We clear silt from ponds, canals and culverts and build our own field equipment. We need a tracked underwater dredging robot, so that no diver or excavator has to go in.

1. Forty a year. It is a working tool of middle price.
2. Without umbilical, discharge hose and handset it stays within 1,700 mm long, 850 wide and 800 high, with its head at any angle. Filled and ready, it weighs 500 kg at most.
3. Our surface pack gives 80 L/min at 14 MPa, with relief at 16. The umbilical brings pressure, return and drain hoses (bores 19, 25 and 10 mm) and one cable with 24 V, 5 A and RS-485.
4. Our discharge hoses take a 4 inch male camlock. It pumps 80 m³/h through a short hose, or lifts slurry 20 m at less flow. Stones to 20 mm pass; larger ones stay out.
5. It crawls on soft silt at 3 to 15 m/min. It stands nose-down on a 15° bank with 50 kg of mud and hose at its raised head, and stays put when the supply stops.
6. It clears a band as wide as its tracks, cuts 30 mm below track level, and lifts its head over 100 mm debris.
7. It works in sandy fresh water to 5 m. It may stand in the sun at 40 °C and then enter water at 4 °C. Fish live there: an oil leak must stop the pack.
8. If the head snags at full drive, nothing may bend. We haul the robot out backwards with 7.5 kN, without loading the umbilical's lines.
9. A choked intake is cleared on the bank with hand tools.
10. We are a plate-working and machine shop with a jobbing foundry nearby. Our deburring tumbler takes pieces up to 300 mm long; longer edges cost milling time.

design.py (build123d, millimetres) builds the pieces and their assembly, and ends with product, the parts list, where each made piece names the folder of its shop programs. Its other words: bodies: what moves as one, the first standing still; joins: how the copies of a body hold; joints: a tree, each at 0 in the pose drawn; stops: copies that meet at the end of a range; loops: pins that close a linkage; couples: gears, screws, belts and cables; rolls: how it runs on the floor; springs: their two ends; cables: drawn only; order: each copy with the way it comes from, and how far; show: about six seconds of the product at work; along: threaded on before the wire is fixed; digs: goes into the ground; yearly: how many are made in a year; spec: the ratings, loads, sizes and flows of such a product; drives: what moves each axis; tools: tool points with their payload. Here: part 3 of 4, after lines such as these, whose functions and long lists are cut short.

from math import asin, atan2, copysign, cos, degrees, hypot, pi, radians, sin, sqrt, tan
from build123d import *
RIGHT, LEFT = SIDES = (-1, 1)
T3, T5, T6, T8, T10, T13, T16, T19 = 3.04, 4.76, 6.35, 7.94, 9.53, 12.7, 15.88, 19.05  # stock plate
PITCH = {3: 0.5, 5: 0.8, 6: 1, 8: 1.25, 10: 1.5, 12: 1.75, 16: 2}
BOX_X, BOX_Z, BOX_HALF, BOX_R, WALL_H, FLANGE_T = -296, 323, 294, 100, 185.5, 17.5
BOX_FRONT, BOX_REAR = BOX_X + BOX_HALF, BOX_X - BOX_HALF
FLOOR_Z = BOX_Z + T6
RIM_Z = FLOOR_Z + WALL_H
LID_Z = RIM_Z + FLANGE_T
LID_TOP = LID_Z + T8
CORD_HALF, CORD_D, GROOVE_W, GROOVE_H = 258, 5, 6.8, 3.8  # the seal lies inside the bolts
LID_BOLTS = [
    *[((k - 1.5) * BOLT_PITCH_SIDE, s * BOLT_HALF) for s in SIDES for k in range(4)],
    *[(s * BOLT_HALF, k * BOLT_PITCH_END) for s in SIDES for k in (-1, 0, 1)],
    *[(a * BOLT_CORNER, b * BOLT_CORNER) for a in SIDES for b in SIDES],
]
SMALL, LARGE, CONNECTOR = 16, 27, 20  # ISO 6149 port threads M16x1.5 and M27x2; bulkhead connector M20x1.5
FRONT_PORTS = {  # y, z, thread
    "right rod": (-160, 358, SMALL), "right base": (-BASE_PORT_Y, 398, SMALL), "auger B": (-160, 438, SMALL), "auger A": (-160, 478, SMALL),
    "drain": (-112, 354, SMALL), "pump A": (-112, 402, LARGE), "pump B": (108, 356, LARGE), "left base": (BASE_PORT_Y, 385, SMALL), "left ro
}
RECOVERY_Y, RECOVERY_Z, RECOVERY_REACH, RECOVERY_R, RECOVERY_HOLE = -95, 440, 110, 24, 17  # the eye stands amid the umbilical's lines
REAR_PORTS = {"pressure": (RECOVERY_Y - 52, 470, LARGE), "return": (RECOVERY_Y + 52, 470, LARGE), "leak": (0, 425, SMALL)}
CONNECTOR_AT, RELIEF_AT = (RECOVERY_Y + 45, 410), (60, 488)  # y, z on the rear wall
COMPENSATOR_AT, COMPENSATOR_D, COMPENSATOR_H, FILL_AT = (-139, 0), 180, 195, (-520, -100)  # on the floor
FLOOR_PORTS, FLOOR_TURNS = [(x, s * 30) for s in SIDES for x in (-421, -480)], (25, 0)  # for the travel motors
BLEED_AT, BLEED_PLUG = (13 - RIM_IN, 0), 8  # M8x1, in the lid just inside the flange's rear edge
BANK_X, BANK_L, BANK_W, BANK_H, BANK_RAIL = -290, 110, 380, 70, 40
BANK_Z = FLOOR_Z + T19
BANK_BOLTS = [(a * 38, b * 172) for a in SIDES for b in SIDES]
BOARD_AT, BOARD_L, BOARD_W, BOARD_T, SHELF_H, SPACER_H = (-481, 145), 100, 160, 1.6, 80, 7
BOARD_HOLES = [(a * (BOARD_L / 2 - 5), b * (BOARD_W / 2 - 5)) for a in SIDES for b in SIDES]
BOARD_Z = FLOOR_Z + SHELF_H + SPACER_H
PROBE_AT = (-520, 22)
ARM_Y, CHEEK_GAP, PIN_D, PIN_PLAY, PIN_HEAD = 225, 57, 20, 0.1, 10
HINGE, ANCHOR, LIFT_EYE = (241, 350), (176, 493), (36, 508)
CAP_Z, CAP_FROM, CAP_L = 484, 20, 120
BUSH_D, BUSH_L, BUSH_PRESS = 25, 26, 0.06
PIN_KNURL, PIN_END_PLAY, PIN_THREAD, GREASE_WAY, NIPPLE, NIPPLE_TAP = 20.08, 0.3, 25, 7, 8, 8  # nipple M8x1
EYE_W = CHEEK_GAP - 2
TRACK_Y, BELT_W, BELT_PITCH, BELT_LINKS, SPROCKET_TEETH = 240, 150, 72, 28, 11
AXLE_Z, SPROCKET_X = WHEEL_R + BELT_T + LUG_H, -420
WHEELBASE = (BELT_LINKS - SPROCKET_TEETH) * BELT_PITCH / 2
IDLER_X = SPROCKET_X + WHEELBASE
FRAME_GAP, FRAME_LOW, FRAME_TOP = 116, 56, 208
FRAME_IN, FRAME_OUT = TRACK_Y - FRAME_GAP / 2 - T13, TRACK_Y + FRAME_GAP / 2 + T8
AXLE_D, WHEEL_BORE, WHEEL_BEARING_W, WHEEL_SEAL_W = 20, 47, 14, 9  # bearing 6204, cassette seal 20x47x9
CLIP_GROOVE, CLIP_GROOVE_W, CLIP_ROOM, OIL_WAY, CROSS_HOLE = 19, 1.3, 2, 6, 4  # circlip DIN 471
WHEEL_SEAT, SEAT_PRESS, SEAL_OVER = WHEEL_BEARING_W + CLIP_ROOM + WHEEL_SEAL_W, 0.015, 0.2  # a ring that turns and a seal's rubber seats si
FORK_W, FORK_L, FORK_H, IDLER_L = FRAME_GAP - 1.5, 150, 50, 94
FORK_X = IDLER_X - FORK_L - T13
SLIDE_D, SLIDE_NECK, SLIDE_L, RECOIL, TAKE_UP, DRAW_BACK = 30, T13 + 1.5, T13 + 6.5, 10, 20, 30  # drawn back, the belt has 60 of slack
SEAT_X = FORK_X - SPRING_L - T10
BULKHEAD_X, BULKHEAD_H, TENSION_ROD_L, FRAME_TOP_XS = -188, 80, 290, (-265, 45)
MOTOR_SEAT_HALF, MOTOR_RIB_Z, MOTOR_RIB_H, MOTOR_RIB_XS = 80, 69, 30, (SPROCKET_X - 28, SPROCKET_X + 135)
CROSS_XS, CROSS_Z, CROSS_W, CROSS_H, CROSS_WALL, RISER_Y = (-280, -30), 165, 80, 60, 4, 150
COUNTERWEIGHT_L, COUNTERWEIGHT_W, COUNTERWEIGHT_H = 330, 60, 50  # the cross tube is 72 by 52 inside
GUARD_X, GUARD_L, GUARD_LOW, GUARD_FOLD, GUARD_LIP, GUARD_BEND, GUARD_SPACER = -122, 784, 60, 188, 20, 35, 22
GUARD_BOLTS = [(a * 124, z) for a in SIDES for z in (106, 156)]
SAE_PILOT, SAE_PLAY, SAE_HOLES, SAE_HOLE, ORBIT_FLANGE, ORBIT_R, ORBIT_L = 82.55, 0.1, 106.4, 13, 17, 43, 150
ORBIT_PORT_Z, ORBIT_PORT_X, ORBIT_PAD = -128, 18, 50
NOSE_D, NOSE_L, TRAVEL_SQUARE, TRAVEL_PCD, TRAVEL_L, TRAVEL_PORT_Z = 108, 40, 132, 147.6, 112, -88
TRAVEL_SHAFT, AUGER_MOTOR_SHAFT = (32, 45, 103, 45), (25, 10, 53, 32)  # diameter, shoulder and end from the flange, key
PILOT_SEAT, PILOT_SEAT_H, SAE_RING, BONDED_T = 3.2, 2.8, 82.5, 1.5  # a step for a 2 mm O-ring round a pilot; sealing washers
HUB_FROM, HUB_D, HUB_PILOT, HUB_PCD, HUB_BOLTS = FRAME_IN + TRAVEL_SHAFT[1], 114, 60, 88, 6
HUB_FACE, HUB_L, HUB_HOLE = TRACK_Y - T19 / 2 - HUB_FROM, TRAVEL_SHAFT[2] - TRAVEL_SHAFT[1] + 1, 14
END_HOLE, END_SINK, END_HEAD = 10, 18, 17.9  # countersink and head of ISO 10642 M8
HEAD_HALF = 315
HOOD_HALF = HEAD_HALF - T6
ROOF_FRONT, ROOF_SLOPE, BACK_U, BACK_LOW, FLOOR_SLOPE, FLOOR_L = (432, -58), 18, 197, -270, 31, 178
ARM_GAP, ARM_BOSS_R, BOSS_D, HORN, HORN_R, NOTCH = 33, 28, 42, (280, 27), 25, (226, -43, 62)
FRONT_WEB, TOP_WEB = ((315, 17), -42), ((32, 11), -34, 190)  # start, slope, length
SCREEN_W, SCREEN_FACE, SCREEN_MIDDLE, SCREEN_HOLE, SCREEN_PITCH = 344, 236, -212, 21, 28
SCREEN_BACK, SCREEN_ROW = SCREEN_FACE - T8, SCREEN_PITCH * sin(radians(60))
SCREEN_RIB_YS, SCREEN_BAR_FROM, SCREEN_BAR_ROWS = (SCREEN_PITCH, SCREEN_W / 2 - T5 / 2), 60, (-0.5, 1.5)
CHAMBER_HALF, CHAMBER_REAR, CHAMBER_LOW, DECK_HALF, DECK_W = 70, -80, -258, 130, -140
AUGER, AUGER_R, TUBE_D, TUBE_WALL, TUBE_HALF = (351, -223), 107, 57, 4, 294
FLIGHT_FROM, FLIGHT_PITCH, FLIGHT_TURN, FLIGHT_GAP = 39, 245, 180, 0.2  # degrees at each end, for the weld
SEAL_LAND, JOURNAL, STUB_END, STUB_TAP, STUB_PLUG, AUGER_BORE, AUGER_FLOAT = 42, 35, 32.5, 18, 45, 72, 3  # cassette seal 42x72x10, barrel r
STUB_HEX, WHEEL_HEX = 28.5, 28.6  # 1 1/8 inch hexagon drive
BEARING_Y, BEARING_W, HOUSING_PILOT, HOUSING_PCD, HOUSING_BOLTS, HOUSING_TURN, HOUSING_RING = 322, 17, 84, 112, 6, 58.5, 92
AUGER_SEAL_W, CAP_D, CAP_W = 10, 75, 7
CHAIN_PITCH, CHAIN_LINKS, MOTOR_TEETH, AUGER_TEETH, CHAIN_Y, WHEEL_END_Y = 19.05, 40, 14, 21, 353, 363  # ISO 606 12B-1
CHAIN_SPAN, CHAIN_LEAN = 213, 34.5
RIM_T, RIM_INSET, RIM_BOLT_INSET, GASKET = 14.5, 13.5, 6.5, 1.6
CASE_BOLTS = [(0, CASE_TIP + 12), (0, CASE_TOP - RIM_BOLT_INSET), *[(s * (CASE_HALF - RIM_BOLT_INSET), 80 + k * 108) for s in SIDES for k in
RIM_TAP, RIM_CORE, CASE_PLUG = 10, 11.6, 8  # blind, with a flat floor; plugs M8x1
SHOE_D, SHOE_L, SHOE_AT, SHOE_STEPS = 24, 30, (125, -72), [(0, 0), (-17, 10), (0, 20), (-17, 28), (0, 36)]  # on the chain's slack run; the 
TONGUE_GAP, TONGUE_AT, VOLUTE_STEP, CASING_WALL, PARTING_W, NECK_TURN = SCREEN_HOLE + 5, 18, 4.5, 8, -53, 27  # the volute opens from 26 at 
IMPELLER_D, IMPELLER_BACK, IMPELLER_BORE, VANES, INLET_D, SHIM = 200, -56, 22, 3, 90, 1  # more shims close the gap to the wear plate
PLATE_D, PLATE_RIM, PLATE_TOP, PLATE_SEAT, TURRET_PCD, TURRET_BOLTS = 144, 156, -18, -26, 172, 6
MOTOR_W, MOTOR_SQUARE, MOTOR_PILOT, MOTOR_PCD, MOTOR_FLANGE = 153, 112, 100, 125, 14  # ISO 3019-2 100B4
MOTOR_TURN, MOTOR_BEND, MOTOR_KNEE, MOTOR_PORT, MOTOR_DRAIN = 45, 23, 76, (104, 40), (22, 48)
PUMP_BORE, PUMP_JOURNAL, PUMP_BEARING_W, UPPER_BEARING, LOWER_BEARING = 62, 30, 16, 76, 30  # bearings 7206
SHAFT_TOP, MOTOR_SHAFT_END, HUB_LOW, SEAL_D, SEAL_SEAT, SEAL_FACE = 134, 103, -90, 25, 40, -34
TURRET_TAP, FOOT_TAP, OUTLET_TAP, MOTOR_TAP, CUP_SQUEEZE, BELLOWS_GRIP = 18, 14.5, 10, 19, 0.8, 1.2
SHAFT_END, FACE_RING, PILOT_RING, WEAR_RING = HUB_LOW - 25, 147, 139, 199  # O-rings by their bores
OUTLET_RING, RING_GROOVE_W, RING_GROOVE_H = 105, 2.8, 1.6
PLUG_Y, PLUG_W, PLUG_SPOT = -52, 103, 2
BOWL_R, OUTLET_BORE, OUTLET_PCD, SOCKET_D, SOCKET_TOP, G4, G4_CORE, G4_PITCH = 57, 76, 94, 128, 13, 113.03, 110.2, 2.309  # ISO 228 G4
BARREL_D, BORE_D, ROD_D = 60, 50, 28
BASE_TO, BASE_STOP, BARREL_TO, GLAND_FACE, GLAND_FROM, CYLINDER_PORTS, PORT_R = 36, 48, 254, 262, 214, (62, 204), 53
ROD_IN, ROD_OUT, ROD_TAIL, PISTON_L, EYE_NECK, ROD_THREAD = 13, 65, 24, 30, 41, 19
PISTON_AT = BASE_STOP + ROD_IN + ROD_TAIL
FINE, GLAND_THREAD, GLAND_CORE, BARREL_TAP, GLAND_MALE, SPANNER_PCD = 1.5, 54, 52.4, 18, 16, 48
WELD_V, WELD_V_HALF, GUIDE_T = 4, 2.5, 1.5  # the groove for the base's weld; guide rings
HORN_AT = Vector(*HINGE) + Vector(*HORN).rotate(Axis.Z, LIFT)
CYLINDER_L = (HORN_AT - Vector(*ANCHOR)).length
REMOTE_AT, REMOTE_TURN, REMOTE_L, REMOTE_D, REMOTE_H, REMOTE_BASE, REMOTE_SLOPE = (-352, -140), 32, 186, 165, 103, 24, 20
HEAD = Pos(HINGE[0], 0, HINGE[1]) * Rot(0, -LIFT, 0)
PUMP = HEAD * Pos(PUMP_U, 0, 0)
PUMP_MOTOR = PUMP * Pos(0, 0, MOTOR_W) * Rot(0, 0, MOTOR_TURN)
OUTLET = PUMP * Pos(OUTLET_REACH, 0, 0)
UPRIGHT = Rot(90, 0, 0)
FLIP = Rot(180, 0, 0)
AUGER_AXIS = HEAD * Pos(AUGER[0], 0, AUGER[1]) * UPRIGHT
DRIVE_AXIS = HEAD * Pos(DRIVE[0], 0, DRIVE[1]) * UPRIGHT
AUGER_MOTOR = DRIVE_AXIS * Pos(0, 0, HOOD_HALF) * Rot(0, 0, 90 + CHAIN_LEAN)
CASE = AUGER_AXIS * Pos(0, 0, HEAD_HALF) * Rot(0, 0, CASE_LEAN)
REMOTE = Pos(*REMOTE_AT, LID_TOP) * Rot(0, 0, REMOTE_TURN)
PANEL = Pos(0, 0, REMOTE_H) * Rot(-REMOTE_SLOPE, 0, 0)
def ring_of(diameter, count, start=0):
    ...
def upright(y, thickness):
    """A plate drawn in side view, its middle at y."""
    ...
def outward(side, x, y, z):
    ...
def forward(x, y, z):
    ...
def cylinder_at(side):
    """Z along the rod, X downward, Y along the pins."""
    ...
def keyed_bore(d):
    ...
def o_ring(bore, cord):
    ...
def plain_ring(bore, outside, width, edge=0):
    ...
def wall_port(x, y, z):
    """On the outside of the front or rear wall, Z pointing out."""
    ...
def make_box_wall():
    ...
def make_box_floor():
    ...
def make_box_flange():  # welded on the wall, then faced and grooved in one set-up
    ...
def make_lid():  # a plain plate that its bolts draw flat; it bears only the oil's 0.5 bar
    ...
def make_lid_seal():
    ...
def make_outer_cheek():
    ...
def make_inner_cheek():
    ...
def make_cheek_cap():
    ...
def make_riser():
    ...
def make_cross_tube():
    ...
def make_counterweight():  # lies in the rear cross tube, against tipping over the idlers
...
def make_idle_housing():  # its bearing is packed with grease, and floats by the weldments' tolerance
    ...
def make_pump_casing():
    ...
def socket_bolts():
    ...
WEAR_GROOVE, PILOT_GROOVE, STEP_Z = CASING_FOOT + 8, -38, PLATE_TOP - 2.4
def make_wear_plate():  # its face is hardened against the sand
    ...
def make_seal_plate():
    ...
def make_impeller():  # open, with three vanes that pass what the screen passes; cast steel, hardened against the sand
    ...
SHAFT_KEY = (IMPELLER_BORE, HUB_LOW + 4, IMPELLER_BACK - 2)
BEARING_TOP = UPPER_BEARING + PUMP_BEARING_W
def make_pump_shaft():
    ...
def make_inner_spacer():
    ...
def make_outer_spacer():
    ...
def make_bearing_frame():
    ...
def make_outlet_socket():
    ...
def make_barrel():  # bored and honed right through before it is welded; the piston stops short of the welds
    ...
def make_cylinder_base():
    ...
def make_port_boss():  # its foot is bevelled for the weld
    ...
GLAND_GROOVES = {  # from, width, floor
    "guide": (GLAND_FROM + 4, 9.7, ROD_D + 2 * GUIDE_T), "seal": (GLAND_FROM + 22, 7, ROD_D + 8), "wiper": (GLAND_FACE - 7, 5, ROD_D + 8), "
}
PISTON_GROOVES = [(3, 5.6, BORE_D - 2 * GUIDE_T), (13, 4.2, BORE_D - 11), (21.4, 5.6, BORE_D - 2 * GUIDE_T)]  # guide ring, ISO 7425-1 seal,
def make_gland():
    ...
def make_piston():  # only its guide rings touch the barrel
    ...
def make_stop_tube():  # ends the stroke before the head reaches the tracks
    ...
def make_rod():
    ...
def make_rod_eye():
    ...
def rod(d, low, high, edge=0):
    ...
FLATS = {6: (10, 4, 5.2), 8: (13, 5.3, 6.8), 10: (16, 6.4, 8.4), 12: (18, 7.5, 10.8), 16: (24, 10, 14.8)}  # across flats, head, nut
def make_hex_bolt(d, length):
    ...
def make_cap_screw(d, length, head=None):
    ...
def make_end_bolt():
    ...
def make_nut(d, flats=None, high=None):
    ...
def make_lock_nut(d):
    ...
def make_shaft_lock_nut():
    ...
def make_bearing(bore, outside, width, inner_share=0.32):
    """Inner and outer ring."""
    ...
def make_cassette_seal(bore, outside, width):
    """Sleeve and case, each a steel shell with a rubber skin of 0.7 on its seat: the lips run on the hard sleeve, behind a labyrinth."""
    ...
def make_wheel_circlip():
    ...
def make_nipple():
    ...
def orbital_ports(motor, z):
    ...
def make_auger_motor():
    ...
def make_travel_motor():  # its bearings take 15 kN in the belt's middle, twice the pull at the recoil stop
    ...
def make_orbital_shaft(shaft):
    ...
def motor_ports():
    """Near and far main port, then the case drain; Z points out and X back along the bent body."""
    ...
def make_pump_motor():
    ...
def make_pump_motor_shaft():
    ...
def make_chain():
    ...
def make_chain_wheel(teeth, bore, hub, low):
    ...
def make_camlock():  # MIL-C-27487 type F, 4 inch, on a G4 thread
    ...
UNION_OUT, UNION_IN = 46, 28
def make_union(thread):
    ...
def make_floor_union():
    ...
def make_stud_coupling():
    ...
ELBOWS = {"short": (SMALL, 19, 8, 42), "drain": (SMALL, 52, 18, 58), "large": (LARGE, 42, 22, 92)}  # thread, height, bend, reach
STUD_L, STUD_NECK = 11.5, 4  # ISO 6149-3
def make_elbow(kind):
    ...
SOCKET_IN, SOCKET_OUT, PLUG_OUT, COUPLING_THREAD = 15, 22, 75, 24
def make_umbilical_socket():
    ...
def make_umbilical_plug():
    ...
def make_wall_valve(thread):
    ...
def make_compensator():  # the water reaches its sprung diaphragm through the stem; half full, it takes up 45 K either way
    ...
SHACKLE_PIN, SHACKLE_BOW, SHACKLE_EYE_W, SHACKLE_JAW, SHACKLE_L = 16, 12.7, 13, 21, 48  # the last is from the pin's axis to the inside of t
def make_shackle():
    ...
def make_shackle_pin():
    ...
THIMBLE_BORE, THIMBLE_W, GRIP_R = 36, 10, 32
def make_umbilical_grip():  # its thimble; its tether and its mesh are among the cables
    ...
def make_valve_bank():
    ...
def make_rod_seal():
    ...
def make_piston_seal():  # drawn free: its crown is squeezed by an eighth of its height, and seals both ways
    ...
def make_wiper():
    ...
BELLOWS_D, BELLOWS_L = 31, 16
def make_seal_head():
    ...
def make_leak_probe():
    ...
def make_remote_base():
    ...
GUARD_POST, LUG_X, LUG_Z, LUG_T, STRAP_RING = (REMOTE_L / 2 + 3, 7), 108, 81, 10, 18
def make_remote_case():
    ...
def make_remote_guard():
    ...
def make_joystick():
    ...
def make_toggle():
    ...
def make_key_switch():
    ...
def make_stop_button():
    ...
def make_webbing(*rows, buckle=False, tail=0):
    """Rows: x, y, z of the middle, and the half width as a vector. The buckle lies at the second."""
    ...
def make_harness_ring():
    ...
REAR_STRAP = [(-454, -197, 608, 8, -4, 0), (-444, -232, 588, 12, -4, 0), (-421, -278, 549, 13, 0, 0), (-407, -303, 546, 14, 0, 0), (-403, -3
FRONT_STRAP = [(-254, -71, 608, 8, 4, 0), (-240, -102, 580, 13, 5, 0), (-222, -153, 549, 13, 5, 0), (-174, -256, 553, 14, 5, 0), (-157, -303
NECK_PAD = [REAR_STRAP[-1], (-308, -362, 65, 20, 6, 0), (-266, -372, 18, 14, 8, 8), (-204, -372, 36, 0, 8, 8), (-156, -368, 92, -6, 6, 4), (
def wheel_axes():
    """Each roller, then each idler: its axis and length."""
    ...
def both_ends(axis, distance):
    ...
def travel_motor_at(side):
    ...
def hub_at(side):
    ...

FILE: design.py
def unions(thread):
    return {name: wall_port(x, y, z) for x, ports in ((BOX_FRONT, FRONT_PORTS), (BOX_REAR, REAR_PORTS)) for name, (y, z, t) in ports.items() if t == thread}


def pin_axes(at):
    return [Pos(at[0], s * ARM_Y, at[1]) * Rot(-90 * s, 0, 0) for s in SIDES]


FLOOR_UNIONS = [Pos(x, y, BOX_Z) * Rot(0, 0, 180 - copysign(turn, y)) * FLIP for (x, y), turn in zip(FLOOR_PORTS, FLOOR_TURNS * 2)]
CHEEK_PINS = pin_axes(HINGE) + pin_axes(ANCHOR)
HORN_PINS = [Pos(HORN_AT.X, s * ARM_Y, HORN_AT.Y) * Rot(-90, 0, 0) for s in SIDES]
CHEEK_HALF, ARM_HALF = CHEEK_GAP / 2 + T10, ARM_GAP / 2 + T10
CHAIN_AT = AUGER_AXIS * Pos(0, 0, CHAIN_Y) * Rot(0, 0, 90 + CHAIN_LEAN)
STUB_AT = AUGER_AXIS * Rot(0, 0, 270 + CHAIN_LEAN)
HOUSINGS = [AUGER_AXIS * Rot(0, 0, HOUSING_TURN) * end for end in (Location(), FLIP)]
ELBOW_TURNS = ((RIGHT, 0, 0), (RIGHT, 1, -6), (LEFT, 0, 0), (LEFT, 1, -28))
CYLINDER_ELBOWS = [cylinder_at(s) * forward(PORT_R, 0, CYLINDER_PORTS[k]) * Rot(0, 0, turn) for s, k, turn in ELBOW_TURNS]
COUPLINGS = [*[p for s in SIDES for p in orbital_ports(travel_motor_at(s), TRAVEL_PORT_Z)[::-s]], *orbital_ports(AUGER_MOTOR, ORBIT_PORT_Z)]
PUMP_ELBOW_TURNS = (0, -21, 0)  # the far elbow is turned forward, so that its hose bows clear of the pump
PUMP_ELBOWS = [PUMP_MOTOR * port * Rot(0, 0, turn) for port, turn in zip(motor_ports(), PUMP_ELBOW_TURNS)]
FRAME_AT = PUMP * Rot(0, 0, MOTOR_TURN)
FILLER = FRAME_AT * Pos(0, PLUG_Y + PLUG_SPOT, PLUG_W) * UPRIGHT
BOX = Pos(BOX_X, 0, 0)
CONNECTOR_PLACE, RELIEF_PLACE, FILL_PLACE = wall_port(BOX_REAR, *CONNECTOR_AT), wall_port(BOX_REAR, *RELIEF_AT), Pos(*FILL_AT, BOX_Z) * FLIP
COMPENSATOR = Pos(*COMPENSATOR_AT, FLOOR_Z)
RIM = CASE * Pos(0, 0, GASKET)
SHOE = AUGER_AXIS * Pos(0, 0, HEAD_HALF) * Rot(0, 0, 90 + CHAIN_LEAN) * Pos(*SHOE_AT)
HATCH = HEAD * UPRIGHT * hatch_place()
PIN_SEATS = [*[(p, CHEEK_HALF) for p in CHEEK_PINS], *[(p, ARM_HALF) for p in HORN_PINS]]
PIN_ENDS = [p * FLIP * Pos(0, 0, half + PIN_END_PLAY) for p, half in PIN_SEATS]
NIPPLES = [*[p * Pos(0, 0, PIN_THREAD) for p in PIN_ENDS[:len(CHEEK_PINS)]], *[p * Pos(0, 0, ARM_HALF + PIN_HEAD) for p in HORN_PINS]]

SHAFT_ENDS = [*[hub_at(s) * Pos(0, 0, HUB_L) for s in SIDES], *[axis * Pos(0, 0, WHEEL_END_Y) for axis in (AUGER_AXIS, DRIVE_AXIS)]]
BLEED = BOX * Pos(*BLEED_AT, LID_TOP)
SHACKLE = Pos(BOX_REAR - RECOVERY_REACH, RECOVERY_Y, RECOVERY_Z) * Rot(0, 145, 0) * UPRIGHT
THIMBLE = SHACKLE * Pos(SHACKLE_L + THIMBLE_BORE / 2, 0)
BOARD = Pos(*BOARD_AT, 0)
BANK = Pos(BANK_X, 0, BANK_Z)

if __name__ == "__main__":
    wheel_inner, wheel_outer = make_bearing(AXLE_D, WHEEL_BORE, WHEEL_BEARING_W)
    auger_inner, auger_outer = make_bearing(JOURNAL, AUGER_BORE, BEARING_W)
    pump_inner, pump_outer = make_bearing(PUMP_JOURNAL, PUMP_BORE, PUMP_BEARING_W, 0.4)
    wheel_sleeve, wheel_case = make_cassette_seal(AXLE_D, WHEEL_BORE, WHEEL_SEAL_W)
    auger_sleeve, auger_case = make_cassette_seal(SEAL_LAND, AUGER_BORE, AUGER_SEAL_W)
    auger_seats = [AUGER_AXIS * Pos(0, 0, BEARING_Y), AUGER_AXIS * FLIP * Pos(0, 0, BEARING_Y + AUGER_FLOAT)]
    bearing_seats = [place for axis, length in wheel_axes() for place in both_ends(axis, length / 2 - WHEEL_SEAT)]

    def copies(piece, places):
        return [piece.moved(place) for place in places]

    assembly = Compound(children=[
        BOX * Pos(0, 0, BOX_Z) * make_box_floor(),  # Box floor-1
        BOX * Pos(0, 0, FLOOR_Z) * make_box_wall(),  # Box wall-1
        BOX * Pos(0, 0, RIM_Z) * make_box_flange(),  # Box flange-1
        BOX * Pos(0, 0, LID_Z - GROOVE_H + CORD_D / 2) * make_lid_seal(),  # Lid seal-1
        BOX * Pos(0, 0, LID_Z) * make_lid(),  # Lid-1
        *copies(plain_ring(8.4, 16, 1.6), [BOX * Pos(*p, LID_TOP) for p in LID_BOLTS]),  # Lid washer
        *copies(make_hex_bolt(8, 20), [BOX * Pos(*p, LID_TOP + 1.6) for p in LID_BOLTS]),  # Lid bolt
        BLEED * plain_ring(8.2, 11.5, 1),  # Bleed plug washer-1
        BLEED * Pos(0, 0, 1) * make_cap_screw(BLEED_PLUG, 8, (12, 3)),  # Bleed plug-1
        *copies(make_outer_cheek(), [upright(s * (ARM_Y + CHEEK_HALF - T10 / 2), T10) for s in SIDES]),  # Outer cheek
        *copies(make_inner_cheek(), [upright(s * (ARM_Y - CHEEK_HALF + T10 / 2), T10) for s in SIDES]),  # Inner cheek
        *copies(make_cheek_cap(), [Pos(CAP_FROM, s * ARM_Y, CAP_Z - T6) for s in SIDES]),  # Cheek cap
        *copies(make_riser(), [upright(s * RISER_Y, T6) for s in SIDES]),  # Riser
        *copies(make_cross_tube(), [Pos(x, 0, CROSS_Z) * UPRIGHT for x in CROSS_XS]),  # Cross tube
        Pos(CROSS_XS[0], -COUNTERWEIGHT_L / 2, CROSS_Z - CROSS_H / 2 + CROSS_WALL) * Rot(0, 0, 90) * make_counterweight(),  # Counterweight-1
        Pos(BOX_REAR, RECOVERY_Y, 0) * Rot(0, 0, 180) * upright(0, T13) * make_recovery_eye(),  # Recovery eye-1
        SHACKLE * make_shackle(),  # Shackle-1
        SHACKLE * make_shackle_pin(),  # Shackle pin-1
        THIMBLE * make_umbilical_grip(),  # Umbilical grip-1
        *copies(make_bank_rail(), [Pos(BANK_X, s * BANK_BOLTS[-1][1], FLOOR_Z) for s in SIDES]),  # Bank rail
        BANK * make_valve_bank(),  # Valve bank-1
        *copies(make_cap_screw(8, 85), [BANK * Pos(*p, BANK_H) for p in BANK_BOLTS]),  # Bank screw
        BOARD * Pos(0, 0, FLOOR_Z) * make_board_shelf(),  # Board shelf-1
        *copies(plain_ring(3.2, 7, SPACER_H), [BOARD * Pos(*p, BOARD_Z - SPACER_H) for p in BOARD_HOLES]),  # Board spacer
        BOARD * Pos(0, 0, BOARD_Z) * make_driver_board(),  # Driver board-1
        *copies(make_cap_screw(3, 12, (5.6, 2.4)), [BOARD * Pos(*p, BOARD_Z + BOARD_T) for p in BOARD_HOLES]),  # Board screw
        Pos(*PROBE_AT, FLOOR_Z) * make_leak_probe(),  # Leak probe-1
        *copies(make_union(SMALL), unions(SMALL).values()),  # Small union
        *copies(make_floor_union(), FLOOR_UNIONS),  # Floor union
        *copies(make_nut(SMALL, 24, 8), [p * Pos(0, 0, -T6 - 8) for p in (*unions(SMALL).values(), *FLOOR_UNIONS, FILL_PLACE, COMPENSATOR)]),  # Small union nut
        *copies(make_union(LARGE), unions(LARGE).values()),  # Large union
        *copies(make_nut(LARGE, 36, 10), [p * Pos(0, 0, -T6 - 10) for p in (*unions(LARGE).values(), RELIEF_PLACE)]),  # Large union nut
        CONNECTOR_PLACE * make_umbilical_socket(),  # Umbilical socket-1
        CONNECTOR_PLACE * make_umbilical_plug(),  # Umbilical plug-1
        CONNECTOR_PLACE * Pos(0, 0, -T6 - 6) * make_nut(CONNECTOR, 27, 6),  # Connector nut-1
        RELIEF_PLACE * make_wall_valve(LARGE),  # Relief valve-1
        FILL_PLACE * make_wall_valve(SMALL),  # Fill valve-1
        COMPENSATOR * make_compensator(),  # Compensator-1

        *copies(make_inner_frame_plate(), [upright(s * (FRAME_IN + T13 / 2), T13) for s in SIDES]),  # Inner frame plate
        *copies(make_outer_frame_plate(), [upright(s * (FRAME_OUT - T8 / 2), T8) for s in SIDES]),  # Outer frame plate
        *copies(make_motor_rib(), [Pos(0, s * (FRAME_IN + T13), AXLE_Z + k * MOTOR_RIB_Z - s * T6 / 2) * Rot(90 - 90 * s, 0, 0) for s in SIDES for k in SIDES]),  # Motor rib
        *copies(make_frame_top(), [Pos(FRAME_TOP_XS[0], s * TRACK_Y, FRAME_TOP - 14) for s in SIDES]),  # Frame top
        *copies(make_tension_bulkhead(), [forward(BULKHEAD_X, s * TRACK_Y, AXLE_Z) for s in SIDES]),  # Tension bulkhead
        *copies(make_roller(), [axis for axis, length in wheel_axes()[:-2]]),  # Roller
        *copies(make_roller_axle(), [axis for axis, length in wheel_axes()[:-2]]),  # Roller axle
        *copies(make_hex_bolt(10, 25), [axis * end * Pos(0, 0, FRAME_GAP / 2 + t) for axis, length in wheel_axes()[:-2] for end, t in ((Location(), T8), (FLIP, T13))]),  # Roller bolt
        *copies(make_idler(), [axis for axis, length in wheel_axes()[-2:]]),  # Idler
        *copies(make_idler_axle(), [axis for axis, length in wheel_axes()[-2:]]),  # Idler axle
        *copies(wheel_inner, bearing_seats),  # Wheel bearing inner
        *copies(wheel_outer, bearing_seats),  # Wheel bearing outer
        *copies(make_wheel_circlip(), [p * Pos(0, 0, WHEEL_BEARING_W) for p in bearing_seats]),  # Wheel circlip
        *copies(wheel_case, [p * Pos(0, 0, WHEEL_BEARING_W + CLIP_ROOM) for p in bearing_seats]),  # Wheel seal
        *copies(wheel_sleeve, [p * Pos(0, 0, WHEEL_BEARING_W + CLIP_ROOM) for p in bearing_seats]),  # Wheel seal sleeve
        *copies(make_fork_back(), [forward(FORK_X, s * TRACK_Y, AXLE_Z) for s in SIDES]),  # Fork back
        *copies(make_fork_leg(), [Pos(IDLER_X, 0, AXLE_Z) * upright(s * (TRACK_Y + k * (FORK_W - T8) / 2), T8) for s in SIDES for k in (1, -1)]),  # Fork leg
        *copies(make_slide_bush(), [p for axis, length in wheel_axes()[-2:] for p in both_ends(axis, FORK_W / 2)]),  # Slide bush
        *copies(make_hex_bolt(10, 40), [p for axis, length in wheel_axes()[-2:] for p in both_ends(axis, FORK_W / 2 + SLIDE_L)]),  # Idler bolt
        *copies(rod(16, -TENSION_ROD_L, 0), [forward(FORK_X + T13 + 18, s * TRACK_Y, AXLE_Z) for s in SIDES]),  # Tension rod
        *copies(make_nut(16), [forward(x, s * TRACK_Y, AXLE_Z) for s in SIDES for x in (FORK_X + T13, SEAT_X - FLATS[16][2], BULKHEAD_X + T13, BULKHEAD_X - FLATS[16][2])]),  # Tension nut
        *copies(make_spring_seat(), [forward(SEAT_X, s * TRACK_Y, AXLE_Z) for s in SIDES]),  # Spring seat
        *copies(make_recoil_stop(), [forward(SEAT_X + T10, s * TRACK_Y, AXLE_Z) for s in SIDES]),  # Recoil stop
        *copies(make_recoil_spring(), [forward(SEAT_X + T10, s * TRACK_Y, AXLE_Z) for s in SIDES]),  # Recoil spring
        *copies(make_travel_motor(), [travel_motor_at(s) for s in SIDES]),  # Travel motor
        *copies(make_orbital_shaft(TRAVEL_SHAFT), [outward(s, SPROCKET_X, FRAME_IN, AXLE_Z) for s in SIDES]),  # Travel motor shaft
        *copies(make_cap_screw(12, 30), [travel_motor_at(s) * Pos(*p, -ORBIT_FLANGE) * FLIP for s in SIDES for p in travel_screws()]),  # Travel motor screw
        *copies(make_stud_coupling(), COUPLINGS),  # Stud coupling
        *copies(make_sprocket_hub(), [hub_at(s) for s in SIDES]),  # Sprocket hub
        *copies(make_track_sprocket(), [hub_at(s) * Pos(0, 0, HUB_FACE) for s in SIDES]),  # Track sprocket
        *copies(make_hex_bolt(12, 35), [hub_at(s) * Pos(*p, HUB_FACE + T19) for s in SIDES for p in ring_of(HUB_PCD, HUB_BOLTS)]),  # Sprocket bolt
        *copies(make_end_washer(), SHAFT_ENDS),  # End washer
        *copies(make_end_bolt(), [p * Pos(0, 0, T6 - (END_SINK - END_HEAD) / 2) for p in SHAFT_ENDS]),  # End bolt
        *copies(make_track(), [Pos(SPROCKET_X + WHEELBASE / 2, s * TRACK_Y, AXLE_Z) * UPRIGHT for s in SIDES]),  # Track
        *copies(make_guard_spacer(), [outward(s, GUARD_X + x, FRAME_OUT, z) for s in SIDES for x, z in GUARD_BOLTS]),  # Guard spacer
        *copies(make_guard(), [Pos(GUARD_X, s * (FRAME_OUT + GUARD_SPACER), 0) * Rot(0, 0, 90 + 90 * s) * UPRIGHT for s in SIDES]),  # Guard
        *copies(make_cap_screw(8, 35), [outward(s, GUARD_X + x, FRAME_OUT + GUARD_SPACER + T5, z) for s in SIDES for x, z in GUARD_BOLTS]),  # Guard screw

        HEAD * UPRIGHT * make_hood(),  # Hood-1
        HEAD * upright(-HEAD_HALF + T6 / 2, T6) * make_drive_side_plate(),  # Drive side plate-1
        HEAD * upright(HEAD_HALF - T6 / 2, T6) * make_bolted_side_plate(),  # Bolted side plate-1
        *copies(make_side_tab(), [HEAD * upright(HOOD_HALF - T10 / 2, T10) * p for p in tab_places()]),  # Side tab
        *copies(make_hex_bolt(10, 16), [HEAD * upright(HEAD_HALF, 0) * p * FLIP for p in tab_bolts()]),  # Side bolt
        *copies(make_arm_plate(), [HEAD * upright(s * (ARM_Y + k * (ARM_GAP + T10) / 2), T10) for s in SIDES for k in (1, -1)]),  # Arm plate
        *copies(make_front_web(), [web_at(front_web(), s) for s in SIDES]),  # Front web
        *copies(make_top_web(), [web_at(TOP_WEB, s) for s in SIDES]),  # Top web
        *copies(make_under_web(), [web_at(under_web(), s) for s in SIDES]),  # Under web
        *copies(make_hinge_boss(), [p * Pos(0, 0, -EYE_W / 2) for p in pin_axes(HINGE)]),  # Hinge boss
        *copies(make_bush(), [*[q for p in CHEEK_PINS for q in both_ends(p, EYE_W / 2 - BUSH_L)], *[p * Pos(0, 0, -BUSH_L / 2) for p in HORN_PINS]]),  # Bush
        *copies(make_cheek_pin(), [p * Pos(0, 0, CHEEK_HALF) for p in CHEEK_PINS]),  # Cheek pin
        *copies(make_horn_pin(), [p * Pos(0, 0, ARM_HALF) for p in HORN_PINS]),  # Horn pin
        *copies(plain_ring(17, 30, 3), PIN_ENDS),  # Pin washer
        *copies(make_lock_nut(16), [p * Pos(0, 0, 3) for p in PIN_ENDS]),  # Pin nut
        *copies(make_nipple(), NIPPLES),  # Grease nipple
        HEAD * Pos(SCREEN_BACK, 0, 0) * Rot(0, 0, 90) * UPRIGHT * make_screen(),  # Screen-1
        *copies(make_screen_rib(), [HEAD * upright(s * y, T5) for y in SCREEN_RIB_YS for s in SIDES]),  # Screen rib
        *copies(make_screen_bar(), [HEAD * Pos((BACK_U + T5 + SCREEN_BACK) / 2, s * SCREEN_BAR_FROM, SCREEN_MIDDLE + row * SCREEN_ROW - T3 / 2) * Rot(0, 0, 90 * s) for s in SIDES for row in SCREEN_BAR_ROWS]),  # Screen bar
        HEAD * UPRIGHT * make_chamber_floor(),  # Chamber floor-1
        *copies(make_chamber_side(), [HEAD * upright(s * (CHAMBER_HALF - T5 / 2), T5) for s in SIDES]),  # Chamber side
        HATCH * make_hatch(),  # Hatch-1
        *copies(make_hex_bolt(6, 10), [HATCH * Pos(*p, T3) for p in HATCH_SCREWS]),  # Hatch bolt
        PUMP * Pos(0, 0, DECK_W - T10) * make_pump_deck(),  # Pump deck-1
        CASE * make_case_gasket(),  # Case gasket-1
        RIM * make_case_rim(),  # Case rim-1
        RIM * Pos(0, 0, RIM_T) * make_case_cover(),  # Case cover-1
        *copies(make_hex_bolt(6, 16), [CASE * Pos(*p, -T6) * FLIP for p in CASE_BOLTS]),  # Case screw
        *copies(plain_ring(8.2, 11.5, 1), [RIM * p for p in case_plugs()]),  # Case plug washer
        *copies(make_cap_screw(CASE_PLUG, 8, (12, 3)), [RIM * p * Pos(0, 0, 1) for p in case_plugs()]),  # Case plug
        SHOE * make_shoe_pad(),  # Shoe pad-1
        SHOE * Pos(0, 0, T19) * make_chain_shoe(),  # Chain shoe-1
        SHOE * Pos(0, 0, T19 + SHOE_L) * make_hex_bolt(10, 45),  # Shoe bolt-1

        AUGER_AXIS * make_auger_tube(),  # Auger tube-1
        STUB_AT * make_drive_stub(),  # Drive stub-1
        AUGER_AXIS * FLIP * make_idle_stub(),  # Idle stub-1
        *copies(make_left_flight(), [AUGER_AXIS * Pos(0, 0, (k / 2 - 1) * FLIGHT_PITCH - FLIGHT_FROM) * Rot(0, 0, k * FLIGHT_TURN) for k in range(2)]),  # Left flight
        *copies(make_right_flight(), [AUGER_AXIS * Pos(0, 0, k / 2 * FLIGHT_PITCH + FLIGHT_FROM) * Rot(0, 0, k * FLIGHT_TURN) for k in range(2)]),  # Right flight
        AUGER_AXIS * Pos(TUBE_D / 2, 0, 0) * Rot(-90, 0, 0) * make_paddle(),  # Paddle-1
        HOUSINGS[0] * make_drive_housing(),  # Drive housing-1
        HOUSINGS[1] * make_idle_housing(),  # Idle housing-1
        *copies(make_cap_screw(6, 16), [h * Pos(*p, HEAD_HALF + 10) for h in HOUSINGS for p in ring_of(HOUSING_PCD, HOUSING_BOLTS)]),  # Housing bolt
        HOUSINGS[0] * Pos(0, 0, HEAD_HALF + RING_GROOVE_H / 2) * o_ring(HOUSING_RING, 2),  # Housing ring-1
        *copies(auger_inner, auger_seats),  # Auger bearing inner
        *copies(auger_outer, auger_seats),  # Auger bearing outer
        HOUSINGS[0] * Pos(0, 0, BEARING_BACK) * plain_ring(64, AUGER_BORE + 3, 2.5),  # Auger circlip-1
        HOUSINGS[1] * Pos(0, 0, BEARING_BACK + 2 * AUGER_FLOAT) * rod(CAP_D + SEAL_OVER, 0, CAP_W),  # End cap-1
        *copies(auger_case, both_ends(AUGER_AXIS, HOOD_HALF + 0.5)),  # Auger seal
        *copies(auger_sleeve, both_ends(AUGER_AXIS, HOOD_HALF + 0.5)),  # Auger seal sleeve
        AUGER_MOTOR * Pos(0, 0, PILOT_SEAT_H / 2) * o_ring(SAE_RING, 2),  # Auger motor ring-1
        AUGER_MOTOR * make_auger_motor(),  # Auger motor-1
        AUGER_MOTOR * make_orbital_shaft(AUGER_MOTOR_SHAFT),  # Auger motor shaft-1
        *copies(plain_ring(12.7, 19, BONDED_T), [AUGER_MOTOR * Pos(*p, T6) for p in ring_of(SAE_HOLES, 2)]),  # Auger motor washer
        *copies(make_cap_screw(12, 25), [AUGER_MOTOR * Pos(*p, T6 + BONDED_T) for p in ring_of(SAE_HOLES, 2)]),  # Auger motor screw
        STUB_AT * Pos(0, 0, CHAIN_Y) * make_chain_wheel(AUGER_TEETH, RegularPolygon(WHEEL_HEX / 2, 6, major_radius=False), 46, BEARING_BACK),  # Auger chain wheel-1
        CHAIN_AT * Pos(CHAIN_SPAN, 0) * make_chain_wheel(MOTOR_TEETH, keyed_bore(AUGER_MOTOR_SHAFT[0]), 50, HOOD_HALF + AUGER_MOTOR_SHAFT[1]),  # Motor chain wheel-1
        CHAIN_AT * make_chain(),  # Chain-1

        PUMP * make_pump_casing(),  # Pump casing-1
        PUMP * make_wear_plate(),  # Wear plate-1
        *copies(make_hex_bolt(8, 30), [PUMP * Pos(*p, DECK_W - T10) * FLIP for p in wear_bolts()]),  # Deck bolt
        *copies(make_cap_screw(8, 20), [PUMP * Pos(*p, DECK_W) * FLIP for p in wear_screws()]),  # Wear plate screw
        PUMP * make_seal_plate(),  # Seal plate-1
        PUMP * Pos(0, 0, PILOT_GROOVE) * o_ring(PILOT_RING, 3),  # Seal plate ring-1
        PUMP * Pos(0, 0, STEP_Z + 1.2) * o_ring(FACE_RING, 3),  # Oil chamber ring-1
        PUMP * Pos(0, 0, WEAR_GROOVE) * o_ring(WEAR_RING, 3),  # Wear plate ring-1
        PUMP * Pos(0, 0, MOTOR_W - PILOT_SEAT_H / 2) * o_ring(MOTOR_PILOT, 2),  # Motor ring-1
        OUTLET * Pos(0, 0, PARTING_W - RING_GROOVE_H / 2) * o_ring(OUTLET_RING, 2),  # Outlet ring-1
        FRAME_AT * make_bearing_frame(),  # Bearing frame-1
        *copies(make_cap_screw(8, 30), [PUMP * Pos(*p, 0) for p in ring_of(TURRET_PCD, TURRET_BOLTS)]),  # Frame screw
        FILLER * plain_ring(12.2, 17, 1.5),  # Oil plug washer-1
        FILLER * Pos(0, 0, 1.5) * make_cap_screw(12, 12, (17, 3)),  # Oil plug-1
        PUMP * make_pump_shaft(),  # Pump shaft-1
        *copies(pump_inner, [PUMP * Pos(0, 0, w) for w in (UPPER_BEARING, LOWER_BEARING)]),  # Pump bearing inner
        *copies(pump_outer, [PUMP * Pos(0, 0, w) for w in (UPPER_BEARING, LOWER_BEARING)]),  # Pump bearing outer
        PUMP * Pos(0, 0, LOWER_BEARING + PUMP_BEARING_W) * make_inner_spacer(),  # Inner spacer-1
        PUMP * Pos(0, 0, LOWER_BEARING + PUMP_BEARING_W) * make_outer_spacer(),  # Outer spacer-1
        PUMP * Pos(0, 0, LOWER_BEARING - 9) * make_shaft_lock_nut(),  # Shaft lock nut-1
        PUMP * Pos(0, 0, BEARING_TOP) * plain_ring(54, 65, 2),  # Circlip-1
        PUMP * Pos(0, 0, SEAL_FACE) * plain_ring(SEAL_D + 1, SEAL_SEAT - 4, 8),  # Seal seat-1
        PUMP * Pos(0, 0, SEAL_FACE + 1) * plain_ring(SEAL_SEAT - 4, SEAL_SEAT + CUP_SQUEEZE, 7),  # Seal cup-1
        PUMP * Pos(0, 0, IMPELLER_BACK + SHIM) * make_seal_head(),  # Seal head-1
        PUMP * Pos(0, 0, IMPELLER_BACK + SHIM) * plain_ring(SEAL_D - BELLOWS_GRIP, BELLOWS_D, BELLOWS_L),  # Seal bellows-1
        PUMP * Pos(0, 0, IMPELLER_BACK) * plain_ring(IMPELLER_BORE + 0.2, 36, SHIM),  # Impeller shim-1
        PUMP * key_slot(*SHAFT_KEY),  # Impeller key-1
        PUMP * make_impeller(),  # Impeller-1
        PUMP * Pos(0, 0, HUB_LOW - 3) * plain_ring(17, 30, 3),  # Impeller washer-1
        PUMP * Pos(0, 0, HUB_LOW - 3) * FLIP * make_lock_nut(16),  # Impeller nut-1
        PUMP_MOTOR * make_pump_motor(),  # Pump motor-1
        PUMP * Pos(0, 0, MOTOR_W) * make_pump_motor_shaft(),  # Pump motor shaft-1
        *copies(make_hex_bolt(10, 30), [PUMP_MOTOR * Pos(*p, MOTOR_FLANGE) for p in ring_of(MOTOR_PCD, 4, 45)]),  # Pump motor bolt
        OUTLET * make_outlet_socket(),  # Outlet socket-1
        *copies(make_cap_screw(6, 16), [OUTLET * Pos(*p, PARTING_W + 8) for p in socket_bolts()]),  # Socket screw
        OUTLET * Pos(0, 0, SOCKET_TOP) * make_camlock(),  # Camlock-1
        *copies(make_elbow("large"), PUMP_ELBOWS[:2]),  # Large elbow
        PUMP_ELBOWS[2] * make_elbow("drain"),  # Drain elbow-1
        *copies(make_elbow("short"), CYLINDER_ELBOWS),  # Short elbow
        *copies(o_ring(13.3, 2.2), [p * Pos(0, 0, -1.1) for p in CYLINDER_ELBOWS]),  # Port ring

        *copies(make_barrel(), [cylinder_at(s) for s in SIDES]),  # Barrel
        *copies(make_cylinder_base(), [cylinder_at(s) for s in SIDES]),  # Cylinder base
        *copies(make_port_boss(), [cylinder_at(s) * forward(0, 0, z) for s in SIDES for z in CYLINDER_PORTS]),  # Port boss
        *copies(make_gland(), [cylinder_at(s) for s in SIDES]),  # Gland

        *copies(make_wiper(), [cylinder_at(s) * Pos(0, 0, GLAND_GROOVES["wiper"][0]) for s in SIDES]),  # Wiper
        *copies(make_rod_seal(), [cylinder_at(s) * Pos(0, 0, GLAND_GROOVES["seal"][0] + 1) for s in SIDES]),  # Rod seal
        *copies(plain_ring(ROD_D + 0.05, ROD_D + 2 * GUIDE_T, 9.5), [cylinder_at(s) * Pos(0, 0, GLAND_GROOVES["guide"][0]) for s in SIDES]),  # Rod guide ring
        *copies(o_ring(45, 3), [cylinder_at(s) * Pos(0, 0, GLAND_GROOVES["ring"][0] + 2) for s in SIDES]),  # Gland ring
        *copies(make_rod(), [cylinder_at(s) for s in SIDES]),  # Rod
        *copies(make_piston(), [cylinder_at(s) * Pos(0, 0, PISTON_AT) for s in SIDES]),  # Piston
        *copies(make_piston_seal(), [cylinder_at(s) * Pos(0, 0, PISTON_AT + PISTON_GROOVES[1][0] + PISTON_GROOVES[1][1] / 2) for s in SIDES]),  # Piston seal
        *copies(plain_ring(BORE_D - 2 * GUIDE_T, BORE_D - 0.05, 5.5), [cylinder_at(s) * Pos(0, 0, PISTON_AT + z) for s in SIDES for z, width, floor in PISTON_GROOVES[::2]]),  # Piston guide ring
        *copies(make_lock_nut(16), [cylinder_at(s) * Pos(0, 0, PISTON_AT) * FLIP for s in SIDES]),  # Piston nut
        *copies(o_ring(16, 2), [cylinder_at(s) * Pos(0, 0, PISTON_AT + PISTON_L - PILOT_SEAT_H / 2) for s in SIDES]),  # Rod ring
        *copies(make_stop_tube(), [cylinder_at(s) * Pos(0, 0, PISTON_AT + PISTON_L) for s in SIDES]),  # Stop tube
        *copies(make_rod_eye(), [cylinder_at(s) * Pos(0, 0, CYLINDER_L) for s in SIDES]),  # Rod eye

        REMOTE * make_remote_base(),  # Remote base-1
        REMOTE * make_remote_case(),  # Remote case-1
        REMOTE * make_remote_guard(),  # Remote guard-1
        *copies(make_joystick(), [REMOTE * PANEL * Pos(x, 36, 0) for x in (-37, 72)]),  # Joystick
        *copies(make_toggle(), [REMOTE * PANEL * Pos(x, 16, 0) for x in (-80, -54, 47)]),  # Toggle
        REMOTE * PANEL * Pos(2, 18, 0) * make_stop_button(),  # Stop button-1
        REMOTE * forward(REMOTE_L / 2 - 2, 108, 37) * make_key_switch(),  # Key switch-1
        *copies(o_ring(STRAP_RING, 3), [REMOTE * Pos(s * (LUG_X + STRAP_RING / 2 + 2), GUARD_POST[1], LUG_Z) * UPRIGHT for s in SIDES]),  # Strap ring
        make_webbing(*REAR_STRAP, buckle=True, tail=-20),  # Rear strap-1
        make_webbing(*FRONT_STRAP, buckle=True, tail=-50),  # Front strap-1
        make_webbing(*NECK_PAD),  # Neck pad-1
        Pos(Vector(*NECK_PAD[4][:3]) + Vector(0, -6, 0)) * Rot(10, 25, 0) * make_harness_ring(),  # Harness ring-1
    ])


# ---------------------------------------------------------------- product

YELLOW, LEMON, BLACK = "#f7ab08 paint", "#f5dc14 paint", "black paint"
S235, S355, STAINLESS, IRON = "mild steel S235", "structural steel S355", "stainless steel 304", "cast iron"
MADE = {
    (S235, YELLOW): ["Box floor", "Box wall", "Box flange", "Lid", "Cheek cap", "Recovery eye", "Bank rail", "Board shelf", "Hood", "Drive side plate", "Bolted side plate", "Side tab", "Front web",
                     "Under web", "Hinge boss", "Screen rib", "Screen bar", "Chamber floor", "Chamber side", "Hatch", "Pump deck", "Case rim", "Case cover", "Shoe pad", "Drive housing", "Idle housing"],
    (S355, YELLOW): ["Outer cheek", "Inner cheek", "Arm plate", "Top web", "Screen"],
    (S235, BLACK): ["Riser", "Cross tube", "Frame top", "Tension bulkhead", "Fork back", "Fork leg", "Spring seat", "Recoil stop", "Guard spacer", "Auger tube"],
    (S355, BLACK): ["Inner frame plate", "Outer frame plate", "Motor rib", "Drive stub", "Idle stub", "Left flight", "Right flight", "Paddle"],
    (S235, "#3b3f4a paint"): ["Guard"],
    (S235, "zinc steel"): ["End washer"],
    (S235, "steel"): ["Inner spacer", "Outer spacer", "Counterweight"],
    (S235, LEMON): ["Outlet socket"],
    ("steel C45", BLACK): ["Roller", "Sprocket hub"],
    ("wear steel 450 HB", BLACK): ["Track sprocket"],
    ("stainless steel 420", YELLOW): ["Cheek pin", "Horn pin"],
    ("alloy steel 42CrMo4", BLACK): ["Impeller"],
    ("alloy steel 42CrMo4", LEMON): ["Wear plate"],
    ("spring steel", BLACK): ["Recoil spring"],
    (IRON, BLACK): ["Idler"],
    (IRON, LEMON): ["Pump casing", "Bearing frame"],
    (STAINLESS, "stainless steel"): ["Roller axle", "Idler axle", "Seal plate", "Cylinder base", "Port boss", "Gland", "Rod eye"],
    (STAINLESS, "polished stainless steel"): ["Barrel"],
    ("stainless steel 420", "stainless steel"): ["Pump shaft"],
    ("stainless steel 420", "chrome"): ["Rod"],
    ("phosphor bronze", "bronze"): ["Bush", "Slide bush", "Chain shoe"],
    ("aluminium 6061-T6", "aluminium"): ["Piston", "Stop tube"],
    ("rubber NBR", "black rubber"): ["Case gasket"],
    ("FR4", "green"): ["Driver board"],
}
STANDARD = {  # screws in tapped holes, the forks' stop nuts, the glands and the rod eyes are set with a threadlocker that also seals, the camlock with PTFE tape
    "Lid bolt": "ISO4017 M8x20", "Lid washer": "ISO7089 M8", "Bank screw": "ISO4762 M8x85", "Board screw": "ISO7045 M3x12", "Small union nut": "ISO4035 M16x1.5", "Roller bolt": "ISO4017 M10x25", "Idler bolt": "ISO4017 M10x40",
    "Tension rod": f"ROD M16x{TENSION_ROD_L}", "Tension nut": "ISO4032 M16", "Travel motor screw": "ISO4762 M12x30", "Sprocket bolt": "ISO4017 M12x35", "Guard screw": "ISO4762 M8x35",
    "Side bolt": "ISO4017 M10x16", "Pin washer": "ISO7089 M16", "Pin nut": "ISO7040 M16", "Case screw": "ISO4017 M6x16", "Housing bolt": "ISO4762 M6x16", "Auger motor screw": "ISO4762 M12x25",
    "Auger motor ring": f"ORING {SAE_RING}x2", "Shoe bolt": "ISO4017 M10x45", "Hatch bolt": "ISO4017 M6x10", "Wear plate screw": "ISO4762 M8x20", "Housing ring": f"ORING {HOUSING_RING}x2", "Port ring": "ORING 13.3x2.2",
    "Deck bolt": "ISO4017 M8x30", "Frame screw": "ISO4762 M8x30", "Impeller washer": "ISO7089 M16", "Impeller nut": "ISO7040 M16", "Pump motor bolt": "ISO4017 M10x30",
    "Socket screw": "ISO4762 M6x16", "Piston nut": "ISO7040 M16", "Wheel bearing inner": "BEARING 6204", "Wheel bearing outer": "BEARING 6204", "Gland ring": "ORING 45x3", "Rod ring": "ORING 16x2",
    "Seal plate ring": f"ORING {PILOT_RING}x3", "Oil chamber ring": f"ORING {FACE_RING}x3", "Wear plate ring": f"ORING {WEAR_RING}x3", "Motor ring": f"ORING {MOTOR_PILOT}x2", "Outlet ring": f"ORING {OUTLET_RING}x2",
}


def thread(d, pitch, start, end, male=False, place=Location()):
    return {"male": male, "d": d, "pitch": pitch, "from": list((place * Pos(0, 0, start)).position), "to": list((place * Pos(0, 0, end)).position)}


def unit(name, finish, grams, material="steel", **more):
    return {"bought": name, "finish": finish, "material": material, "grams": grams, **more}


def seal(name, grams):
    return unit(name, "black rubber", grams, "rubber NBR")


PORT_PITCH = {SMALL: 1.5, LARGE: 2}
TRAVEL_MOTOR = "orbital hydraulic wheel motor 200 cm3, 16 MPa, needle bearings for 15 kN radial at 70 mm from the flange, mud seal, 108 pilot, 32 mm keyed shaft"
AUGER_DRIVE = "orbital hydraulic motor 200 cm3, 16 MPa, SAE A flange tapped M12, 25 mm keyed shaft"
PISTON_MOTOR = "bent-axis hydraulic piston motor 28 cm3, 35 MPa, ISO 3019-2 flange"
WHEEL_SEAL, AUGER_SEAL = [f"cassette seal {size} for mud, with its own hard stainless sleeve" for size in ("20x47x9", "42x72x10")]
AUGER_BEARING = "self-aligning barrel roller bearing 20207"
PUMP_BEARING = "angular contact ball bearing 7206 B, universally matched with normal end play, paired back to back"
CONNECTOR_PAIR = "subsea connector, 4 poles, 10 A: bulkhead socket M20x1.5 with O-ring, and moulded plug with locking sleeve"
RADIO = "radio remote control with two joysticks, stop button and neck harness"
SHACKLE_SET = "stainless D shackle 13 mm with 16 mm screw pin, working load 20 kN"
TRAVEL_THREADS, ORBIT_THREADS = [[thread(SMALL, 1.5, 0, -12, place=p) for p in orbital_ports(Location(), z)] for z in (TRAVEL_PORT_Z, ORBIT_PORT_Z)]
BOUGHT = {
    "Track": unit("rubber track 150x72x28 with steel cords and links", "#35302f rubber", 13000, "rubber NR"),
    "Travel motor": unit(TRAVEL_MOTOR, BLACK, 7500, threads=TRAVEL_THREADS),
    "Travel motor shaft": unit(TRAVEL_MOTOR, "steel", 1200, threads=[thread(8, 1.25, TRAVEL_SHAFT[2], TRAVEL_SHAFT[2] - 20)]),
    "Auger motor": unit(AUGER_DRIVE, "#4a3a30 paint", 7000, threads=[*ORBIT_THREADS, *[thread(12, PITCH[12], 0, -ORBIT_FLANGE, place=Pos(*p)) for p in ring_of(SAE_HOLES, 2)]]),
    "Auger motor shaft": unit(AUGER_DRIVE, "steel", 600, threads=[thread(8, 1.25, AUGER_MOTOR_SHAFT[2], AUGER_MOTOR_SHAFT[2] - 20)]),
    "Pump motor": unit(PISTON_MOTOR, "#a8988c paint", 9000, threads=[thread(d, PORT_PITCH[d], 0, -14, place=p) for p, d in zip(motor_ports(), (LARGE, LARGE, SMALL))]),
    "Pump motor shaft": unit(PISTON_MOTOR, "steel", 500),
    "Valve bank": unit("proportional valve manifold, 5 sections, 10 coils 24 V 0.8 A, 80 L/min, with relief, load-holding valves and pressure sensor", "dark grey paint", 21000),
    "Leak probe": unit("self-adhesive water leak sensor 24 V", "white plastic", 20, "ABS"),
    "Lid seal": seal("O-ring 615x5 NBR", 48),
    "End bolt": unit("countersunk socket screw ISO 10642 M8x20 with DIN 267-28 locking patch", "zinc steel", 10, threads=[thread(8, PITCH[8], -5, -20, True)]),
    "Auger motor washer": unit("bonded sealing washer M12, 12.7x19x1.5, steel with an NBR lip", "zinc steel", 2),
    "Board spacer": unit("nylon spacer 3.2x7x7", "white plastic", 0.3, "PA6"),
    "Small union": unit("bulkhead union M16x1.5 with an O-ring in its flange and a swivel hose end", "zinc steel", 130, threads=[thread(SMALL, 1.5, 0, -UNION_IN, True)]),
    "Floor union": unit("bulkhead union M16x1.5 with an O-ring in its flange and a 90 degree swivel hose end", "zinc steel", 150, threads=[thread(SMALL, 1.5, 0, -UNION_IN, True)]),
    "Large union": unit("bulkhead union M27x2 with an O-ring in its flange and a swivel hose end", "zinc steel", 340, threads=[thread(LARGE, 2, 0, -UNION_IN, True)]),
    "Large union nut": unit("bulkhead lock nut M27x2", "zinc steel", 45, threads=[thread(LARGE, 2, 0, 10)]),
    "Umbilical socket": unit(CONNECTOR_PAIR, "stainless steel", 120, "stainless steel", threads=[thread(CONNECTOR, 1.5, 0, -SOCKET_IN, True), thread(COUPLING_THREAD, 1.5, 8, SOCKET_OUT, True)]),
    "Umbilical plug": unit(CONNECTOR_PAIR, "black plastic", 60, "acetal", threads=[thread(COUPLING_THREAD, 1.5, 10, SOCKET_OUT)]),
    "Connector nut": unit("stainless lock nut M20x1.5", "stainless steel", 15, "stainless steel", threads=[thread(CONNECTOR, 1.5, 0, 6)]),
    "Shackle": unit(SHACKLE_SET, "stainless steel", 220, "stainless steel"),
    "Shackle pin": unit(SHACKLE_SET, "stainless steel", 100, "stainless steel"),
    "Umbilical grip": unit("stainless wire-mesh hose grip for a 60 to 75 mm bundle, working load 15 kN, with a sheathed 8 mm wire tether and a thimble", "stainless steel", 90, "stainless steel"),
    "Relief valve": unit("bulkhead relief valve M27x2 with O-ring, opens outward at 0.5 bar, 80 L/min", "stainless steel", 240, "stainless steel", threads=[thread(LARGE, 2, 0, -22, True)]),
    "Fill valve": unit("bulkhead fill and drain coupling M16x1.5 with O-ring, check valve and cap", "stainless steel", 100, "stainless steel", threads=[thread(SMALL, 1.5, 0, -22, True)]),
    "Compensator": unit("sprung diaphragm oil compensator 3.5 L, 0.3 bar, with 4-20 mA level sensor 24 V, M16x1.5 stem with O-ring", "black plastic", 3200, "acetal", threads=[thread(SMALL, 1.5, 0, -20, True)]),
    "Grease nipple": unit("flush grease nipple DIN 3405 M8x1", "stainless steel", 3, "stainless steel", threads=[thread(NIPPLE, 1, 0, -6, True)]),
    "Case plug": unit("screw plug DIN 908 M8x1", YELLOW, 5, threads=[thread(CASE_PLUG, 1, 0, -8, True)]),
    "Case plug washer": unit("sealing ring DIN 7603 8x11.5x1", "copper", 0.5, "copper"),
    "Bleed plug": unit("screw plug DIN 908 M8x1", YELLOW, 5, threads=[thread(BLEED_PLUG, 1, 0, -8, True)]),
    "Bleed plug washer": unit("sealing ring DIN 7603 8x11.5x1", "copper", 0.5, "copper"),
    "Stud coupling": unit("stud coupling M16x1.5 with captive seal and swivel nut", "zinc steel", 70, threads=[thread(SMALL, 1.5, 0, -10, True)]),
    **{name: unit(f"adjustable 90 degree hose elbow M{ELBOWS[kind][0]}, {kind}, ISO 6149 stud with lock nut and O-ring", "zinc steel", grams, threads=[thread(ELBOWS[kind][0], PORT_PITCH[ELBOWS[kind][0]], -STUD_NECK, -STUD_L, True)])
       for name, kind, grams in (("Large elbow", "large", 420), ("Drain elbow", "drain", 140), ("Short elbow", "short", 110))},
    "Wheel seal": seal(WHEEL_SEAL, 25),
    "Wheel seal sleeve": seal(WHEEL_SEAL, 6),
    "Wheel circlip": unit("circlip DIN 471 20x1.2", "blackened steel", 1.3, "spring steel", flexible=True),
    "Auger seal": seal(AUGER_SEAL, 50),
    "Auger seal sleeve": seal(AUGER_SEAL, 15),
    "Auger circlip": unit("circlip DIN 472 72x2.5", "blackened steel", 18, "spring steel", flexible=True),
    "End cap": seal("rubber-covered end cap 75x7", 35),
    "Auger bearing inner": unit(AUGER_BEARING, "steel", 110),
    "Auger bearing outer": unit(AUGER_BEARING, "steel", 200),
    "Pump bearing inner": unit(PUMP_BEARING, "steel", 70),
    "Pump bearing outer": unit(PUMP_BEARING, "steel", 130),
    "Impeller shim": unit("stainless shim pack 22x36x1", "stainless steel", 5, "stainless steel"),
    "Impeller key": unit("parallel key DIN 6885 6x6x28, stainless", "stainless steel", 8, "stainless steel"),
    "Auger chain wheel": unit("chain sprocket 12B-1, 21 teeth, 1 1/8 inch hexagon bore", "zinc steel", 1100),
    "Motor chain wheel": unit("chain sprocket 12B-1, 14 teeth, bore 25", "zinc steel", 750),
    "Chain": unit("zinc-plated roller chain 12B-1, 40 links", "zinc steel", 900),
    "Oil plug": unit("screw plug DIN 908 M12x1.5", LEMON, 12, threads=[thread(12, 1.5, 0, -12, True)]),
    "Oil plug washer": unit("sealing ring DIN 7603 12x17x1.5", "copper", 1.5, "copper"),
    "Shaft lock nut": unit("self-locking shaft nut KMK 6, M30x1.5", "blackened steel", 55, threads=[thread(PUMP_JOURNAL, 1.5, 0, 9)]),
    "Circlip": unit("circlip DIN 472 62x2", "blackened steel", 11, "spring steel", flexible=True),
    "Seal seat": unit("mechanical seal 25 mm, silicon carbide", "dark grey plastic", 20, "ceramic"),
    "Seal cup": seal("mechanical seal 25 mm, silicon carbide", 2),
    "Seal head": unit("mechanical seal 25 mm, silicon carbide", "stainless steel", 55, "stainless steel"),
    "Seal bellows": seal("mechanical seal 25 mm, silicon carbide", 5),
    "Camlock": unit("camlock adapter type F, 4 inch, G4", "aluminium", 900, "aluminium", threads=[thread(G4, G4_PITCH, 0, -28, True)]),
    "Wiper": seal("rod wiper 28x36x5/7", 3),
    "Rod seal": seal("rod lip seal 28x36x6", 3),
    "Piston seal": seal("double-acting piston seal 50x39x4.2, ISO 7425-1", 5),
    "Piston guide ring": unit("split guide ring 50x47x5.5", "dark grey plastic", 3, "PTFE", flexible=True),
    "Rod guide ring": unit("split guide ring 28x31x9.5", "dark grey plastic", 3, "PTFE", flexible=True),
    "Remote base": unit(RADIO, "#2a2526 plastic", 350, "PA6"),
    "Remote case": unit(RADIO, "#fbae10 plastic", 800, "PA6"),
    "Remote guard": unit(RADIO, "chrome", 180),
    "Joystick": unit(RADIO, "black rubber", 40, "rubber"),
    "Toggle": unit(RADIO, "black rubber", 8, "rubber"),
    "Stop button": unit(RADIO, "#b5323c plastic", 15, "PA6"),
    "Key switch": unit(RADIO, "#2a2526 plastic", 10, "PA6"),
    "Strap ring": unit(RADIO, "blackened steel", 4),
    "Rear strap": unit(RADIO, "#262427 plastic", 25, "fabric"),
    "Front strap": unit(RADIO, "#262427 plastic", 25, "fabric"),
    "Neck pad": unit(RADIO, "#fcb930 plastic", 50, "fabric"),
    "Harness ring": unit(RADIO, "chrome", 6),
}
PLANNED = {  # threads on made pieces, metric coarse and fine
    **{name: [thread(16, 2, -2 * half - PIN_END_PLAY - PIN_THREAD, -2 * half - PIN_END_PLAY - 3, True)] for name, half in (("Cheek pin", CHEEK_HALF), ("Horn pin", ARM_HALF))},
    "Barrel": [thread(GLAND_THREAD, FINE, BARREL_TO, BARREL_TO - BARREL_TAP)],
    "Gland": [thread(GLAND_THREAD, FINE, BARREL_TO - GLAND_MALE, BARREL_TO - 3, True)],
    "Rod": [thread(16, FINE, CYLINDER_L - EYE_NECK + 3, CYLINDER_L - EYE_NECK + ROD_THREAD, True), thread(16, 2, PISTON_AT - ROD_TAIL, PISTON_AT + 2, True)],
    "Rod eye": [thread(16, FINE, -EYE_NECK, ROD_THREAD + 1 - EYE_NECK)],
}
pieces = {name: {"folder": name.lower().replace(" ", "_"), "material": material, "finish": finish} for (material, finish), names in MADE.items() for name in names}
pieces |= {name: {"bought": size} for name, size in STANDARD.items()} | BOUGHT
for name in ("Lid bolt", "Lid washer", "Side bolt", "Pin washer", "Pin nut", "Housing bolt", "Case screw"):
    pieces[name]["finish"] = YELLOW
pieces["Guard screw"]["finish"] = "stainless steel"
for name in ("Impeller nut", "Impeller washer"):  # A4, since they lie on the stainless shaft in the slurry; the thread is pasted against galling
    pieces[name] |= {"material": "stainless steel 316", "finish": "stainless steel"}
for name, threads in PLANNED.items():
    pieces[name]["threads"] = threads


def each(name, *numbers):
    return [f"{name}-{k}" for k in numbers]


def every(name, count, first=1):
    return each(name, *range(first, first + count))


def point(place, x=0, y=0, z=0):
    return [round(v, 3) for v in (place * Pos(x, y, z)).position]


def way(place, x=0, y=0, z=1):
    return [round(v, 6) for v in (place * Pos(x, y, z)).position - place.position]


NAMED_SIDES = ((1, RIGHT, "right"), (2, LEFT, "left"))
WHEELS = [f"{side} roller {k}" for side in ("right", "left") for k in (1, 2, 3)] + ["right idler", "left idler"]
WHEEL_COPIES = every("Roller", 6) + every("Idler", 2)
AXLE_COPIES = every("Roller axle", 6) + every("Idler axle", 2)
